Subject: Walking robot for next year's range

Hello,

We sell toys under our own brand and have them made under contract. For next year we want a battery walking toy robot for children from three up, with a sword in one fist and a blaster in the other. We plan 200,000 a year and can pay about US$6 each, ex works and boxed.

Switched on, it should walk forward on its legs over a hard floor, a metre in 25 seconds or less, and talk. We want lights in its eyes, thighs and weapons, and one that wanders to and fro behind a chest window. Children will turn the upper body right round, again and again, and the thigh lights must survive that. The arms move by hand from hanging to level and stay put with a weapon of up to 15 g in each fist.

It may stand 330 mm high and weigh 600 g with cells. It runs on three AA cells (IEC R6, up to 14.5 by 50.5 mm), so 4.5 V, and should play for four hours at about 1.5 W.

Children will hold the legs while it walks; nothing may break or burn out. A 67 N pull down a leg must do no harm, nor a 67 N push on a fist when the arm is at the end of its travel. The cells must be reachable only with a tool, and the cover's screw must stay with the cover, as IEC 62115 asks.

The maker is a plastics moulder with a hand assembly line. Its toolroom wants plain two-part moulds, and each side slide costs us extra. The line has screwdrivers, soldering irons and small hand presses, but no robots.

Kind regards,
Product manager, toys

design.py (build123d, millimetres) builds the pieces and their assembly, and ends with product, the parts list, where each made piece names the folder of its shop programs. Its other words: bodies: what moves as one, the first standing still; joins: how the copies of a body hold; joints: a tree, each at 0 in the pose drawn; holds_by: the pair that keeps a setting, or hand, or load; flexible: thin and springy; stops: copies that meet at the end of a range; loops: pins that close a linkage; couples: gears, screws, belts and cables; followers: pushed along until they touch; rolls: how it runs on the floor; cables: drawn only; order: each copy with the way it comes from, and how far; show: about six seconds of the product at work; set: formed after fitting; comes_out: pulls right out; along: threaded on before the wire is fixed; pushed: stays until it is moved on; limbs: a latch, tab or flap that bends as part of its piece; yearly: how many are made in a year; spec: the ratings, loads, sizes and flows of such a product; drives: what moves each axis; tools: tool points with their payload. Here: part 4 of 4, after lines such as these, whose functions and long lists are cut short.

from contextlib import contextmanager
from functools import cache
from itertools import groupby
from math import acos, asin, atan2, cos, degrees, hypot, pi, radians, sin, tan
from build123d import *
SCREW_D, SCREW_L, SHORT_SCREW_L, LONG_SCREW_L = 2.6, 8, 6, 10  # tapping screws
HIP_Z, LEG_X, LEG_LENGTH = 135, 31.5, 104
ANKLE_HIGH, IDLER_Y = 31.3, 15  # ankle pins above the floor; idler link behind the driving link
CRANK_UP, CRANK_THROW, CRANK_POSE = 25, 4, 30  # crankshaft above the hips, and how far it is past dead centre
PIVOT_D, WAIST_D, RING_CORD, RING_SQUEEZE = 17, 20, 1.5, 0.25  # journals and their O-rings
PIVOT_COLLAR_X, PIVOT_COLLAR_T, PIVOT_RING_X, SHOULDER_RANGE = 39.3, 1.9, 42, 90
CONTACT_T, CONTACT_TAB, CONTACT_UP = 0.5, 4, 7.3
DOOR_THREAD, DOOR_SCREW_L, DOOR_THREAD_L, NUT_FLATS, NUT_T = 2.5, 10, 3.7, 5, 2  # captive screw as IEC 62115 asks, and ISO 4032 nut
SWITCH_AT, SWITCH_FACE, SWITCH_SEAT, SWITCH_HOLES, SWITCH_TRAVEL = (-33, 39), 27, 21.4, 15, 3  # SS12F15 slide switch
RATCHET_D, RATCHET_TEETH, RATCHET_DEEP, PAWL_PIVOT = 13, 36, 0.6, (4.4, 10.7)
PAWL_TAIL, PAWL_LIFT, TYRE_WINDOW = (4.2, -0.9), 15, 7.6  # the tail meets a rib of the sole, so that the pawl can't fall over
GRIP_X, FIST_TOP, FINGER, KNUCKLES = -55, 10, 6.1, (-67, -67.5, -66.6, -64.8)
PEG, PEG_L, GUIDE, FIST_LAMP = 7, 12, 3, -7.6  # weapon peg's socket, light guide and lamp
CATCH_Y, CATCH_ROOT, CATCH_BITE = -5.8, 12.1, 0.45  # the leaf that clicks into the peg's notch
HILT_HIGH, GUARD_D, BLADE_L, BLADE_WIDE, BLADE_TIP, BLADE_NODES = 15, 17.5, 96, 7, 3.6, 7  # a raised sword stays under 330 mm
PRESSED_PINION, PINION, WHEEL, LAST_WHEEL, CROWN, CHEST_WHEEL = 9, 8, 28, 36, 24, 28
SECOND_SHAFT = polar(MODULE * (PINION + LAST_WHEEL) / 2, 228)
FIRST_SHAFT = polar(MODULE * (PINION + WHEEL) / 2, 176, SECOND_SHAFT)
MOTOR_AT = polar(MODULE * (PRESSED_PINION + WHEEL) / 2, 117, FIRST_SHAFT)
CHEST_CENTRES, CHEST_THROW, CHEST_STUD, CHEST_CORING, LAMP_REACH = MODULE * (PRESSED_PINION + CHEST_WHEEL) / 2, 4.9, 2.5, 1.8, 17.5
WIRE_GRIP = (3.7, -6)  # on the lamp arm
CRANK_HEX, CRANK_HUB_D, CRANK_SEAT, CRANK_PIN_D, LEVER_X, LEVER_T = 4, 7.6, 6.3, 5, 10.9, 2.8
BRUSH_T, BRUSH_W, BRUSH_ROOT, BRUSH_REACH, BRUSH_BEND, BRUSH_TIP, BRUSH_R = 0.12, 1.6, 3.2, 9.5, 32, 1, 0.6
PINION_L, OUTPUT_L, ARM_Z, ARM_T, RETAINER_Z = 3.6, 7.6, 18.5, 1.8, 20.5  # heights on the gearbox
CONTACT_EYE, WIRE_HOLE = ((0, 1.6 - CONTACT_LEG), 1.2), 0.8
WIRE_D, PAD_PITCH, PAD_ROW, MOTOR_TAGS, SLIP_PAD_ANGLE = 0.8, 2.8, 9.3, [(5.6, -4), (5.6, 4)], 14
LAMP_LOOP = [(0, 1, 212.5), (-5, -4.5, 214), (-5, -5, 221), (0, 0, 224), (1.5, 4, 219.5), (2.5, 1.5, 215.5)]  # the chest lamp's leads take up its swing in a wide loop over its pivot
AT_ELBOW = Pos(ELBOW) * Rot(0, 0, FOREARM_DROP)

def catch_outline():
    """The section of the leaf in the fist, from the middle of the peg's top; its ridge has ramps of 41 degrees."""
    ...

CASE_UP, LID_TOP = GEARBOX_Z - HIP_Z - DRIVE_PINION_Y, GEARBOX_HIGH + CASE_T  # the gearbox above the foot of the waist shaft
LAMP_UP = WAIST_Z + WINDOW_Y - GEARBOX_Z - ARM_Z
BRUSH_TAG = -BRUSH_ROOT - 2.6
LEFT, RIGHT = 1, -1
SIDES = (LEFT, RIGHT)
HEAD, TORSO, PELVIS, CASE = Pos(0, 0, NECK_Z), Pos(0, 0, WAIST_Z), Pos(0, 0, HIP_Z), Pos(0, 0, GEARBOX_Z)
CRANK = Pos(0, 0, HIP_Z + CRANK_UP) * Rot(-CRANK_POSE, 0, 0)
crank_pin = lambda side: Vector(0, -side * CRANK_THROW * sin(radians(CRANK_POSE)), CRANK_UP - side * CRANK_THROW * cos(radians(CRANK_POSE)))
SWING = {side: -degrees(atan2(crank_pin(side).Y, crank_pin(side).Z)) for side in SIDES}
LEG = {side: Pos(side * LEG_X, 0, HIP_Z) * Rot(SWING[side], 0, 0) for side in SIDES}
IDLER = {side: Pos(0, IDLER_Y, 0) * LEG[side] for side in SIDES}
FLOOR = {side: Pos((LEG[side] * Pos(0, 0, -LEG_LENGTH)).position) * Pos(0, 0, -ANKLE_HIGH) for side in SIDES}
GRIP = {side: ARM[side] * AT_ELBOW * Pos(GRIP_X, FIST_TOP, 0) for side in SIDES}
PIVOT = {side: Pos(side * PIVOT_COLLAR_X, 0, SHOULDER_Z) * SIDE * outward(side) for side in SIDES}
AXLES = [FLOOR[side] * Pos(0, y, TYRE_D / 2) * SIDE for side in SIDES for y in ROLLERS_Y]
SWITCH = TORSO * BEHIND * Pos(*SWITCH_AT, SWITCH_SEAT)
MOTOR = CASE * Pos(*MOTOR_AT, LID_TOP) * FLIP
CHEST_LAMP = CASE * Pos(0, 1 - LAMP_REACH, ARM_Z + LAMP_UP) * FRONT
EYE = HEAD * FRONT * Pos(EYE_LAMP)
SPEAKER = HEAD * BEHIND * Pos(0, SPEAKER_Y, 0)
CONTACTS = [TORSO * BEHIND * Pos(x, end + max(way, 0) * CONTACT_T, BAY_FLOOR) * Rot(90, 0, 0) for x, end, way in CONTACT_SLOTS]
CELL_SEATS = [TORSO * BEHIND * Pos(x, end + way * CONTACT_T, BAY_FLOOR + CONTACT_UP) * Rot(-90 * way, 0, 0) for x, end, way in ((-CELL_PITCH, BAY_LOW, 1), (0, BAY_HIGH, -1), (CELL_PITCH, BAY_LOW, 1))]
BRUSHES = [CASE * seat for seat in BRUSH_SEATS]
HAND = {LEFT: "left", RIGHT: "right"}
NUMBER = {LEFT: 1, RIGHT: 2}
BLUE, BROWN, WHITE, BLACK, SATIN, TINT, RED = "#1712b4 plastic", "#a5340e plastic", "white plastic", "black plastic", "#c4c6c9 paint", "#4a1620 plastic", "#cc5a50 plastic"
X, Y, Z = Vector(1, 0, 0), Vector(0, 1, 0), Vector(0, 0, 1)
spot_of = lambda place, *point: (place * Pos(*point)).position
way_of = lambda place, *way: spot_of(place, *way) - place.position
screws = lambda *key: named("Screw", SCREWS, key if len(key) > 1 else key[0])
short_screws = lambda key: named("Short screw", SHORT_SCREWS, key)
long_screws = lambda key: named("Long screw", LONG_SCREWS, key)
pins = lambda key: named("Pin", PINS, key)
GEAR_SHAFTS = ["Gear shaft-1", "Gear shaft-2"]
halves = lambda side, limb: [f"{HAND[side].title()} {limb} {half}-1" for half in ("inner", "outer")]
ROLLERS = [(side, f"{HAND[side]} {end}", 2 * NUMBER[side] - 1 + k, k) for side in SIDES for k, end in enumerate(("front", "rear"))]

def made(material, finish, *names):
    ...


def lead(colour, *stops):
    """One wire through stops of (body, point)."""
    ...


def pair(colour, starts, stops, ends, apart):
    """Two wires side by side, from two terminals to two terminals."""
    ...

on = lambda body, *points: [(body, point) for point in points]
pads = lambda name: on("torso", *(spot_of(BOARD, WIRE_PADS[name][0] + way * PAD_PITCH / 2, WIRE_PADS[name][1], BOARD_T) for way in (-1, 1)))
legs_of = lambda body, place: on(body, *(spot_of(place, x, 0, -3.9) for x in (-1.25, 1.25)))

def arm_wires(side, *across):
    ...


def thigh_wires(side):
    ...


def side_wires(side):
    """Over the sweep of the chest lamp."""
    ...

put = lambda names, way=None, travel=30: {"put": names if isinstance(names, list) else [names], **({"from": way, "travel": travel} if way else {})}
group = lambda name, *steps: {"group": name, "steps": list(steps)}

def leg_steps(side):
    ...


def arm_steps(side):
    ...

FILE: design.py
def fist_catch(side):
    """The leaf in the outer half of a fist."""
    spots = [spot_of(AT_ELBOW, GRIP_X + x, FIST_TOP + y, side * z) for x, y in catch_outline() for z in (0.3, CATCH_ROOT - 0.4)]
    box = [[pick(spot.dot(way) for spot in spots) + more for way in (X, Y, Z)] for pick, more in ((min, -0.25), (max, 0.25))]
    root = spot_of(GRIP[side], PEG / 2, CATCH_Y, side * CATCH_ROOT)
    return {"name": f"{HAND[side]} catch", "of": halves(side, "arm")[1], "box": box, "at": root, "axis": way_of(GRIP[side], 0, -side, 0), "range": [0, 4]}


WEAPONS = [("sword", RIGHT, "Hilt half-2", BLADE_L), ("blaster", LEFT, "Blaster outer-1", 4 * PEG_L)]
RATIO = CROWN / PINION * LAST_WHEEL / PINION * WHEEL / PINION * WHEEL / PRESSED_PINION
LAMP_SWING = degrees(asin(CHEST_THROW / CHEST_CENTRES))
HIP_SWING = degrees(atan2(CRANK_THROW, (CRANK_UP**2 - CRANK_THROW**2) ** 0.5))
STRIDE = 2 * LEG_LENGTH * CRANK_THROW / CRANK_UP
hinge = lambda name, base, at, axis, moves=None, **more: {"name": name, "type": "hinge", "on": base, "moves": moves or name, "at": at, "axis": axis, **more}

product = {
    "name": "Battery walking toy robot",
    "yearly": 200000,
    "pieces": {
        **made("ABS", "chrome", "Torso front", "Battery door", "Pelvis front", "Pelvis back", "Hilt half", "Blaster outer", "Blaster inner"),
        "Torso back": {"folder": "torso_back", "material": "ABS", "finish": "chrome", "set": True},
        **made("ABS", BLUE, "Helmet front", "Helmet back", "Left arm outer", "Left arm inner", "Right arm outer", "Right arm inner", "Foot"),
        **made("ABS", BROWN, "Left leg outer", "Left leg inner", "Right leg outer", "Right leg inner"),
        **made("ABS", SATIN, "Mask", "Crest", "Left pod outer", "Left pod inner", "Right pod outer", "Right pod inner", "Left hip cap", "Right hip cap", "Hip disc", "Knee guard", "Sole"),
        **made("PA6", BLACK, "Gear case", "Gear lid", "Hip frame", "Lamp arm"),
        **made("PA6", WHITE, "Pinion", "Clutch hub", "Retainer"),
        **made("PC", TINT, "Visor", "Crest lens", "Chest lens", "Side lens", "Round lens", "Thigh lens"),
        **made("PC", RED, "Blade", "Muzzle"),
        **made("PC", "clear", "Light guide"),
        **made("acetal (POM)", WHITE, "Cluster gear", "Output gear", "Drive pinion", "Crown wheel", "Clutch ring", "Crank", "Hip lever", "Driving link", "Idler link", "Chest wheel", "Shoulder pivot", "Roller", "Pawl"),
        **made("rubber NR", "black rubber", "Tyre"),
        **made("cold-heading steel C10C", "nickel", "Pin", "Gear shaft", "Waist shaft", "Rear rod", "Crankshaft"),
        **made("steel C45", "nickel", "Front rod"),
        **made("spring steel", "nickel", "Clutch spring", "Cell spring"),
        **made("steel DC01", "nickel", "Single contact", "Bridge contact"),
        **made("FR4", "green plastic", "Sound board", "Slip ring"),
        "Brush": {"folder": "brush", "material": "phosphor bronze", "finish": "phosphor bronze", "flexible": True},
        "Motor": {"bought": "130-size DC motor 4.5 V 0.6 A stall 8600 rpm, knurled shaft", "finish": "zinc steel", "material": "steel", "grams": 15},
        "Motor shaft": {"bought": "130-size DC motor 4.5 V 0.6 A stall 8600 rpm, knurled shaft", "finish": "steel", "material": "steel", "grams": 0.9},
        "Speaker": {"bought": "speaker 27 mm 32 ohm 0.25 W", "finish": BLACK, "material": "steel", "grams": 4},
        "Switch": {"bought": "slide switch SS12F15 0.5 A 50 V", "finish": "zinc steel", "material": "steel", "grams": 0.8},
        "Switch knob": {"bought": "slide switch SS12F15 0.5 A 50 V", "finish": BLACK, "material": "PA6", "grams": 0.1},
        "Chest lamp": {"bought": "LED 5", "finish": "clear"},
        **{name: {"bought": "LED 3", "finish": "clear"} for name in ("Eye lamp", "Thigh lamp", "Fist lamp", "Side lamp")},
        "Cell": {"bought": "CELL AA", "grams": 23},
        "Shoulder ring": {"bought": f"ORING {PIVOT_D}x{RING_CORD}"},
        "Waist ring": {"bought": f"ORING {WAIST_D}x{RING_CORD}"},
        "Screw": {"bought": f"TAPPING {SCREW_D}x{SCREW_L}"},
        "Short screw": {"bought": f"TAPPING {SCREW_D}x{SHORT_SCREW_L}"},
        "Long screw": {"bought": f"TAPPING {SCREW_D}x{LONG_SCREW_L}"},
        "Door screw": {"bought": f"captive pan head screw M{DOOR_THREAD}x{DOOR_SCREW_L}", "finish": "zinc steel", "material": "steel", "grams": 0.5,
                       "threads": [{"male": True, "d": DOOR_THREAD, "pitch": 0.45, "from": [0, 0, DOOR_THREAD_L - DOOR_SCREW_L], "to": [0, 0, -DOOR_SCREW_L]}]},
        "Door nut": {"bought": f"ISO4032 M{DOOR_THREAD}"},
        "Switch screw": {"bought": "TAPPING 2x4.5"},
    },
    "bodies": {
        "pelvis": ["Pelvis front-1", "Pelvis back-1"],
        "torso": [*(f"{name}-1" for name in ("Torso front", "Torso back", "Battery door", "Door screw", "Door nut", "Chest lens", "Switch", "Sound board", "Gear case", "Gear lid", "Motor", "Helmet front", "Helmet back", "Mask", "Visor", "Crest", "Crest lens", "Speaker", "Eye lamp")),
                  *(f"{name}-{k}" for name in ("Side lens", "Side lamp", "Round lens", "Single contact", "Bridge contact", "Switch screw", "Brush") for k in (1, 2)), *(f"{name}-{k}" for name in ("Cell", "Cell spring") for k in (1, 2, 3)),
                  *screws("head"), *screws("torso"), *screws("gearbox"), *short_screws("board"), *short_screws("brushes"), *GEAR_SHAFTS],
        "crank": ["Crankshaft-1", "Crank-1", "Crank-2", "Crown wheel-1", "Clutch ring-1", "Clutch spring-1", "Clutch hub-1"],  # one body until the clutch slips
        "waist shaft": ["Waist shaft-1", "Output gear-1", "Drive pinion-1", "Pinion-2", "Retainer-1"],
        "second gear": ["Cluster gear-2"], "first gear": ["Cluster gear-1"], "rotor": ["Motor shaft-1", "Pinion-1"],
        "chest wheel": ["Chest wheel-1"], "chest lamp": ["Lamp arm-1", "Chest lamp-1"], "switch": ["Switch knob-1"],
        **{f"{HAND[side]} leg": [*halves(side, "leg"), f"{HAND[side].title()} hip cap-1", *(f"{name}-{NUMBER[side]}" for name in ("Hip lever", "Driving link", "Knee guard", "Thigh lens", "Thigh lamp")), *screws("leg", side)] for side in SIDES},
        **{f"{HAND[side]} idler": [f"Idler link-{NUMBER[side]}"] for side in SIDES},
        **{f"{HAND[side]} foot": [f"Foot-{NUMBER[side]}", f"Sole-{NUMBER[side]}", *screws("foot", side), *pins(side)] for side in SIDES},
        **{f"{name} roller": [f"Roller-{number}", f"Tyre-{number}"] for _, name, number, _ in ROLLERS},
        **{f"{name} pawl": [f"Pawl-{number}"] for _, name, number, _ in ROLLERS},
        **{f"{HAND[side]} arm": [*halves(side, "arm"), *halves(side, "pod"), *(f"{name}-{NUMBER[side]}" for name in ("Shoulder pivot", "Shoulder ring", "Fist lamp")), *screws("arm", side), *screws("pod", side), *long_screws(side)] for side in SIDES},
        "sword": ["Hilt half-1", "Hilt half-2", "Blade-1"],
        "blaster": ["Blaster outer-1", "Blaster inner-1", "Muzzle-1", "Light guide-1", *screws("blaster")],
    },
    "joins": [
        *([name, "Helmet front-1", "glue"] for name in ("Mask-1", "Visor-1", "Crest-1")), ["Crest lens-1", "Crest-1", "glue"], ["Eye lamp-1", "Visor-1", "glue"], ["Speaker-1", "Helmet back-1", "glue"],
        *([name, "Torso front-1", "glue"] for name in ("Chest lens-1", "Side lens-1", "Side lens-2", "Round lens-1", "Round lens-2")),
        *([f"{name} contact-{k}", "Torso back-1", "press"] for name in ("Single", "Bridge") for k in (1, 2)),  # rigid plates on barbed legs; the cell springs give the contact force
        *([f"Cell spring-{k + 1}", plate, "solder"] for k, plate in enumerate(("Bridge contact-2", "Bridge contact-1", "Single contact-2"))),
        ["Torso back-1", "Door nut-1", "stake"], ["Clutch hub-1", "Crankshaft-1", "press"], *([f"Side lamp-{k}", f"Side lens-{k}", "glue"] for k in (1, 2)),
        ["Motor-1", "Gear lid-1", "press"], ["Pinion-1", "Motor shaft-1", "press"], *([name, "Waist shaft-1", "press"] for name in ("Output gear-1", "Drive pinion-1", "Pinion-2", "Retainer-1")),
        *([name, "Gear case-1", "press"] for name in GEAR_SHAFTS), ["Chest lamp-1", "Lamp arm-1", "glue"], ["Slip ring-1", "Pelvis front-1", "glue"], ["Hilt half-1", "Hilt half-2", "glue"],
        *([f"{name}-{k}", other, "press"] for k in (1, 2) for name, other in (("Crank", "Crankshaft-1"), ("Hip disc", "Front rod-1"), ("Hip frame", "Front rod-1"), ("Hip frame", "Rear rod-1"))),
        *([f"{HAND[side].title()} hip cap-1", halves(side, "leg")[1], "glue"] for side in SIDES), *([f"Knee guard-{NUMBER[side]}", halves(side, "leg")[0], "glue"] for side in SIDES),
        *([f"Fist lamp-{NUMBER[side]}", halves(side, "arm")[0], "glue"] for side in SIDES), *([f"Thigh lamp-{k}", f"Thigh lens-{k}", "glue"] for k in (1, 2)),
        *([name, f"Sole-{NUMBER[side]}", "press"] for side in SIDES for name in pins(side)), *([f"Tyre-{k}", f"Roller-{k}", "press"] for _, _, k, _ in ROLLERS),
    ],
    "joints": [
        hinge("crank", "pelvis", CRANK.position, X),
        hinge("waist", "pelvis", TORSO.position, Z, "torso", holds_by=["Waist ring-1", "Torso front-1"]),
        *(hinge(name, "torso", spot_of(CASE, *at, 5), Z) for name, at in (("waist shaft", (0, 0)), ("second gear", SECOND_SHAFT), ("first gear", FIRST_SHAFT), ("rotor", MOTOR_AT))),
        hinge("chest wheel", "torso", spot_of(CASE, 0, -CHEST_CENTRES, LID_TOP + 2), Z),
        hinge("chest lamp", "torso", spot_of(CASE, 0, 0, ARM_Z + 1), Z, range=[-LAMP_SWING, LAMP_SWING]),
        {"name": "switch", "type": "slide", "on": "torso", "moves": "switch", "at": SWITCH.position, "axis": Z, "range": [-SWITCH_TRAVEL, 0], "holds_by": ["Switch knob-1", "Switch-1"]},
        *(hinge(f"{HAND[side]} hip", "pelvis", LEG[side].position, X, f"{HAND[side]} leg", range=[-HIP_SWING - SWING[side], HIP_SWING - SWING[side]]) for side in SIDES),
        *(hinge(f"{HAND[side]} idler", "pelvis", IDLER[side].position, X, range=[-HIP_SWING - SWING[side], HIP_SWING - SWING[side]]) for side in SIDES),
        *(hinge(f"{HAND[side]} ankle", f"{HAND[side]} leg", spot_of(FLOOR[side], 0, 0, ANKLE_HIGH), X, f"{HAND[side]} foot", range=[SWING[side] - HIP_SWING, SWING[side] + HIP_SWING]) for side in SIDES),
        *(hinge(f"{name} roller", f"{HAND[side]} foot", AXLES[number - 1].position, X) for side, name, number, _ in ROLLERS),
        *(hinge(f"{name} pawl", f"{HAND[side]} foot", spot_of(AXLES[number - 1], *PAWL_PIVOT), X, range=[-PAWL_LIFT, 2]) for side, name, number, _ in ROLLERS),
        *(hinge(f"{HAND[side]} shoulder", "torso", PIVOT[side].position, -X, f"{HAND[side]} arm", range=[0, SHOULDER_RANGE], holds_by=[f"Shoulder ring-{NUMBER[side]}", "Torso front-1"]) for side in SIDES),
        # The leaf in the outer half of each fist clicks into the peg's notch.
        *({"name": name, "type": "slide", "on": f"{HAND[side]} arm", "moves": name, "at": GRIP[side].position, "axis": way_of(GRIP[side], 0, 1, 0), "range": [0, way_out], "comes_out": True, "holds_by": [peg, halves(side, "arm")[1]]}
          for name, side, peg, way_out in WEAPONS),
    ],
    "limbs": [fist_catch(side) for side in SIDES],
    "stops": [
        *({"joint": f"{HAND[side]} shoulder", "at": at, "between": [f"Shoulder pivot-{NUMBER[side]}", shell]} for side in SIDES for at, shell in ((0, "Torso back-1"), (SHOULDER_RANGE, "Torso front-1"))),
        *({"joint": f"{name} pawl", "at": -PAWL_LIFT, "between": [f"Pawl-{number}", f"Sole-{NUMBER[side]}"]} for side, name, number, _ in ROLLERS),
    ],
    "loops": [
        *({"type": "slot", "between": [f"{HAND[side]} leg", "crank"], "at": PELVIS.position + crank_pin(side) + X * side * (LEVER_X + LEVER_T / 2), "axis": X, "along": crank_pin(side).normalized()} for side in SIDES),
        *({"between": [f"{HAND[side]} idler", f"{HAND[side]} foot"], "at": spot_of(FLOOR[side], 0, IDLER_Y, ANKLE_HIGH), "axis": X} for side in SIDES),
    ],
    "couples": [
        {"follows": "waist shaft", "drive": "crank", "ratio": CROWN / PINION, "between": ["Drive pinion-1", "Crown wheel-1"]},
        {"follows": "second gear", "drive": "waist shaft", "ratio": -LAST_WHEEL / PINION, "between": ["Cluster gear-2", "Output gear-1"]},
        {"follows": "first gear", "drive": "second gear", "ratio": -WHEEL / PINION, "between": ["Cluster gear-1", "Cluster gear-2"]},
        {"follows": "rotor", "drive": "first gear", "ratio": -WHEEL / PRESSED_PINION, "between": ["Pinion-1", "Cluster gear-1"]},
        {"follows": "chest wheel", "drive": "waist shaft", "ratio": -PRESSED_PINION / CHEST_WHEEL, "between": ["Chest wheel-1", "Pinion-2"]},
    ],
    "followers": [
        {"joint": "chest lamp", "between": ["Lamp arm-1", "Chest wheel-1"], "pushed": True},
        *({"joint": f"{name} pawl", "between": [f"Pawl-{number}", f"Roller-{number}"], "toward": 1} for _, name, number, _ in ROLLERS),
        *({"joint": f"{HAND[side]} catch", "between": [f"{HAND[side]} catch", peg], "toward": -1} for _, side, peg, _ in WEAPONS),
    ],
    "rolls": {"along": -Y, "wheels": [[f"{name} roller", f"Tyre-{number}"] for _, name, number, _ in ROLLERS]},
    # The motor gives 0.5 mN m at 7,000 rpm and four stages pass 65% of it; walking asks 0.016 N m. The clutch sets the peak, under half of the stall torque.
    "drives": [{"joint": "crank", "by": ["Motor-1", "Motor shaft-1"], "rated": round(0.0005 * RATIO * 0.65, 3), "peak": 0.1, "speed": round(7000 * 6 / RATIO)}],
    "tools": [{"on": halves(side, "arm")[1], "at": GRIP[side].position, "payload_kg": 0.015} for side in SIDES],
    # One rail: three AA cells, 4.5 V, 0.33 A walking and 0.4 A with the clutch slipping, through the slide switch, which is the only stop and is drawn off,
    # and a 0.5 A resettable fuse on the board, which diode D7 trips if the cells are put in backward.
    # Motor (0.25 A, 0.6 A as it starts) and chest lamp (15 mA, through a resistor): steadily on, at the board's "motor" and "chest" pads.
    # Speaker (0.14 A peak, 0.15 W on average): transistor Q1, at the "speaker" pads, up through the neck. Blinking lamps (8 to 12 mA each): transistor Q2, with a resistor at the
    # "eye" pads through the neck, one at each of the "fist" pads through the shoulder pivots, one for both side windows at the "sides" pads,
    # and one for both lamps at the "thighs" pads through brushes, slip ring and hips. The chest's pattern changes as its lamp sweeps all four panes and the side windows blink.
    # All wires are 28 AWG, soldered. There are no sensors, brakes or encoders.
    "cables": [
        lead("red", *on("torso", spot_of(CONTACTS[0], *CONTACT_EYE[0], CONTACT_T), (21, 12, 232), (27.5, 11.5, 225), (30.5, 10.5, 214), spot_of(SWITCH, 0, 0, -8.4))),
        lead("red", *on("torso", spot_of(SWITCH, 0, -3, -8.4), (31.5, 7, 210.3), (27, 3, 213.5), (21, 3.5, 213.6)), pads("supply")[0]),
        lead("black", *on("torso", spot_of(CONTACTS[3], *CONTACT_EYE[0], 0), (-11.5, 13.2, 184), (-9.5, 13.2, 192), (-9, 13.2, 202), (0, 11, 207), (15, 6, 207.5), (22, 4, 210)), pads("supply")[1]),
        *pair("red", pads("motor"), on("torso", (-7.5, 3.5, 232.3), (-11.5, 0.5, 232)), on("torso", *(spot_of(MOTOR, *tag, -27.9) for tag in MOTOR_TAGS)), -Y),
        *pair("yellow", pads("speaker"), on("torso", (5, 3, 233), (2, -0.5, 239), (0, -2.5, 250)), on("torso", *(spot_of(SPEAKER, x, -9, -0.6) for x in (2, -2))), X),
        *pair("orange", pads("eye"), on("torso", (11, 2, 232), (5.5, -3, 236), (4.5, -3.5, 244), (6, -6, 255), (6, -5.5, 266), (4, -4.2, 271.5)), legs_of("torso", EYE), X),
        *pair("green", pads("chest"), on("torso", *LAMP_LOOP) + on("chest lamp", *(spot_of(CASE, WIRE_GRIP[0], WIRE_GRIP[1] + y, ARM_Z + LAMP_UP) for y in (2, 0, -2))),
              legs_of("chest lamp", CHEST_LAMP), Z),
        *pair("white", pads("thighs"), on("torso", (13, 3, 211.5), (19, 0, 204), (20, 0, 191), (20, 0, 185)), on("torso", *(spot_of(place, BRUSH_TAG + 0.5, 0, -BRUSH_T) for place in BRUSHES)), -Y),
        *arm_wires(LEFT, (22, 2, 231), (26, -3, 222), (29, -2, 212), (35, 0, 210)),
        *arm_wires(RIGHT, (-2, 1, 232), (-11, -7, 234), (-23, -8, 231), (-31.5, -6, 222), (-32, -2, 213), (-36, 0, 210)),
        *thigh_wires(LEFT), *thigh_wires(RIGHT), *side_wires(LEFT), *side_wires(RIGHT),
    ],
    "order": [
        group("motor", put(["Motor-1", "Motor shaft-1"]), put("Pinion-1", -Z, 10)),
        group("lamp arm", put("Lamp arm-1"), {"put": ["Chest lamp-1"], "path": [Y * 8.5, Z * 12]}),
        group("output", put("Waist shaft-1"), put("Output gear-1", -Z, 35)),
        group("gearbox", put("Gear case-1"), put(GEAR_SHAFTS, Z, 20), put("@output", Z, 40), put("Cluster gear-2", Z, 20), put("Cluster gear-1", Z, 20), put("Gear lid-1", Z, 20), put(screws("gearbox"), Z, 20),
              put("Pinion-2", Z), put("Drive pinion-1", -Z, 15), put("@motor", Z), put("Chest wheel-1", Z), put("@lamp arm", Z), put("Retainer-1", Z, 10), put(["Brush-1", "Brush-2"], -Z), put(short_screws("brushes"), -Z)),
        *(step for side in SIDES for step in leg_steps(side)),
        *(step for side in SIDES for step in arm_steps(side)),
        group("visor", put("Visor-1"), put("Eye lamp-1", Y, 10)),
        group("speaker", put("Helmet back-1"), put("Speaker-1", -Y, 15)),
        group("head", put("Helmet front-1"), put("@visor", -Y, 20), put("Mask-1", -Y, 20), put("@speaker", Y, 20), put(screws("head"), Y, 25), put("Crest-1", Z, 20), put("Crest lens-1", -Y, 10)),

        *(group(f"contact {k + 1}", put(plate), put(f"Cell spring-{k + 1}", way_of(CELL_SEATS[k], 0, 0, 1), 10)) for k, plate in enumerate(("Bridge contact-2", "Bridge contact-1", "Single contact-2"))),
        group("back", put("Torso back-1"), put("Door nut-1", -Y), put("Single contact-1", Y), *(put(f"@contact {k}", Y) for k in (1, 2, 3)), put(["Switch-1", "Switch knob-1"], -Y, 35), put(["Switch screw-1", "Switch screw-2"], -Y),
              put("Sound board-1", -Y, 20), put(short_screws("board"), -Y, 20)),
        *(group(f"side light {k}", put(f"Side lens-{k}"), put(f"Side lamp-{k}", Y, 10)) for k in (1, 2)),
        group("front", put("Torso front-1"), put("Chest lens-1", Y, 35), *(put(f"@side light {k}", -Y, 30) for k in (1, 2)), put(["Round lens-1", "Round lens-2"], -Y, 20)),
        group("sword", put("Hilt half-2"), put("Blade-1", X, 15), put("Hilt half-1", X, 15)),
        group("muzzle", put("Muzzle-1"), put("Light guide-1", way_of(GRIP[LEFT], 1, 0, 0), 10)),
        group("blaster", put("Blaster inner-1"), put("@muzzle", X, 15), put("Blaster outer-1", X, 15), put(screws("blaster"), -X, 20)),
        group("clutch", put("Crankshaft-1"), *(put(name, X, 25) for name in ("Crown wheel-1", "Clutch ring-1", "Clutch spring-1", "Clutch hub-1"))),
        group("hip frame", put("Hip frame-2"), put(["Front rod-1", "Rear rod-1"], X, 55), put("@clutch", X, 20), put("Hip frame-1", X, 55), *(put(screws("frame", side), X * side, 15) for side in SIDES),
              *(put(f"Crank-{NUMBER[side]}", X * side, 10) for side in SIDES), *(put(f"Hip lever-{NUMBER[side]}", X * side, 50) for side in SIDES)),
        put("@hip frame"), *(put(f"@{HAND[side]} leg", X * side, 50) for side in SIDES), *(put(f"Hip disc-{NUMBER[side]}", X * side, 15) for side in SIDES),
        put("Pelvis back-1", Y, 45), put("Pelvis front-1", -Y, 45), put(screws("pelvis"), Y, 40), put("Waist ring-1", Z, 12), put("Slip ring-1", Z, 10),
        put("@gearbox", Z), put("@back", Y, 45), *(put(f"@{HAND[side]} arm", -Y, 60) for side in SIDES), put("@head", -Y, 40), put("@front", -Y, 90), put(screws("torso"), Y, 40),
        put(["Cell-1", "Cell-2", "Cell-3"], Y, 25), {"put": ["Battery door-1"], "path": [X * -3, Y * 15]}, put("Door screw-1", Y, 15),
        put("@sword", way_of(GRIP[RIGHT], 0, 1, 0), 20), put("@blaster", way_of(GRIP[LEFT], 0, 1, 0), 20),
    ],
    "show": [
        {"move": {"left shoulder": 35, "right shoulder": 50}, "seconds": 0.7},
        {"move": {"switch": -SWITCH_TRAVEL}, "seconds": 0.2},
        {"light": True, "move": {"crank": 720, "roll": 4 * STRIDE}, "seconds": 2.6, "steady": True},
        {"move": {"waist": 360, "left shoulder": 70, "right shoulder": 85}, "seconds": 1.8},
        {"move": {"crank": 1080, "roll": 6 * STRIDE, "left shoulder": 0, "right shoulder": 0}, "seconds": 1.3, "steady": True},
    ],
    "spec": {"grams": 500, "size": [168, None, 300], "volts": 4.5, "watts": 1.5, "run_hours": 4},
}
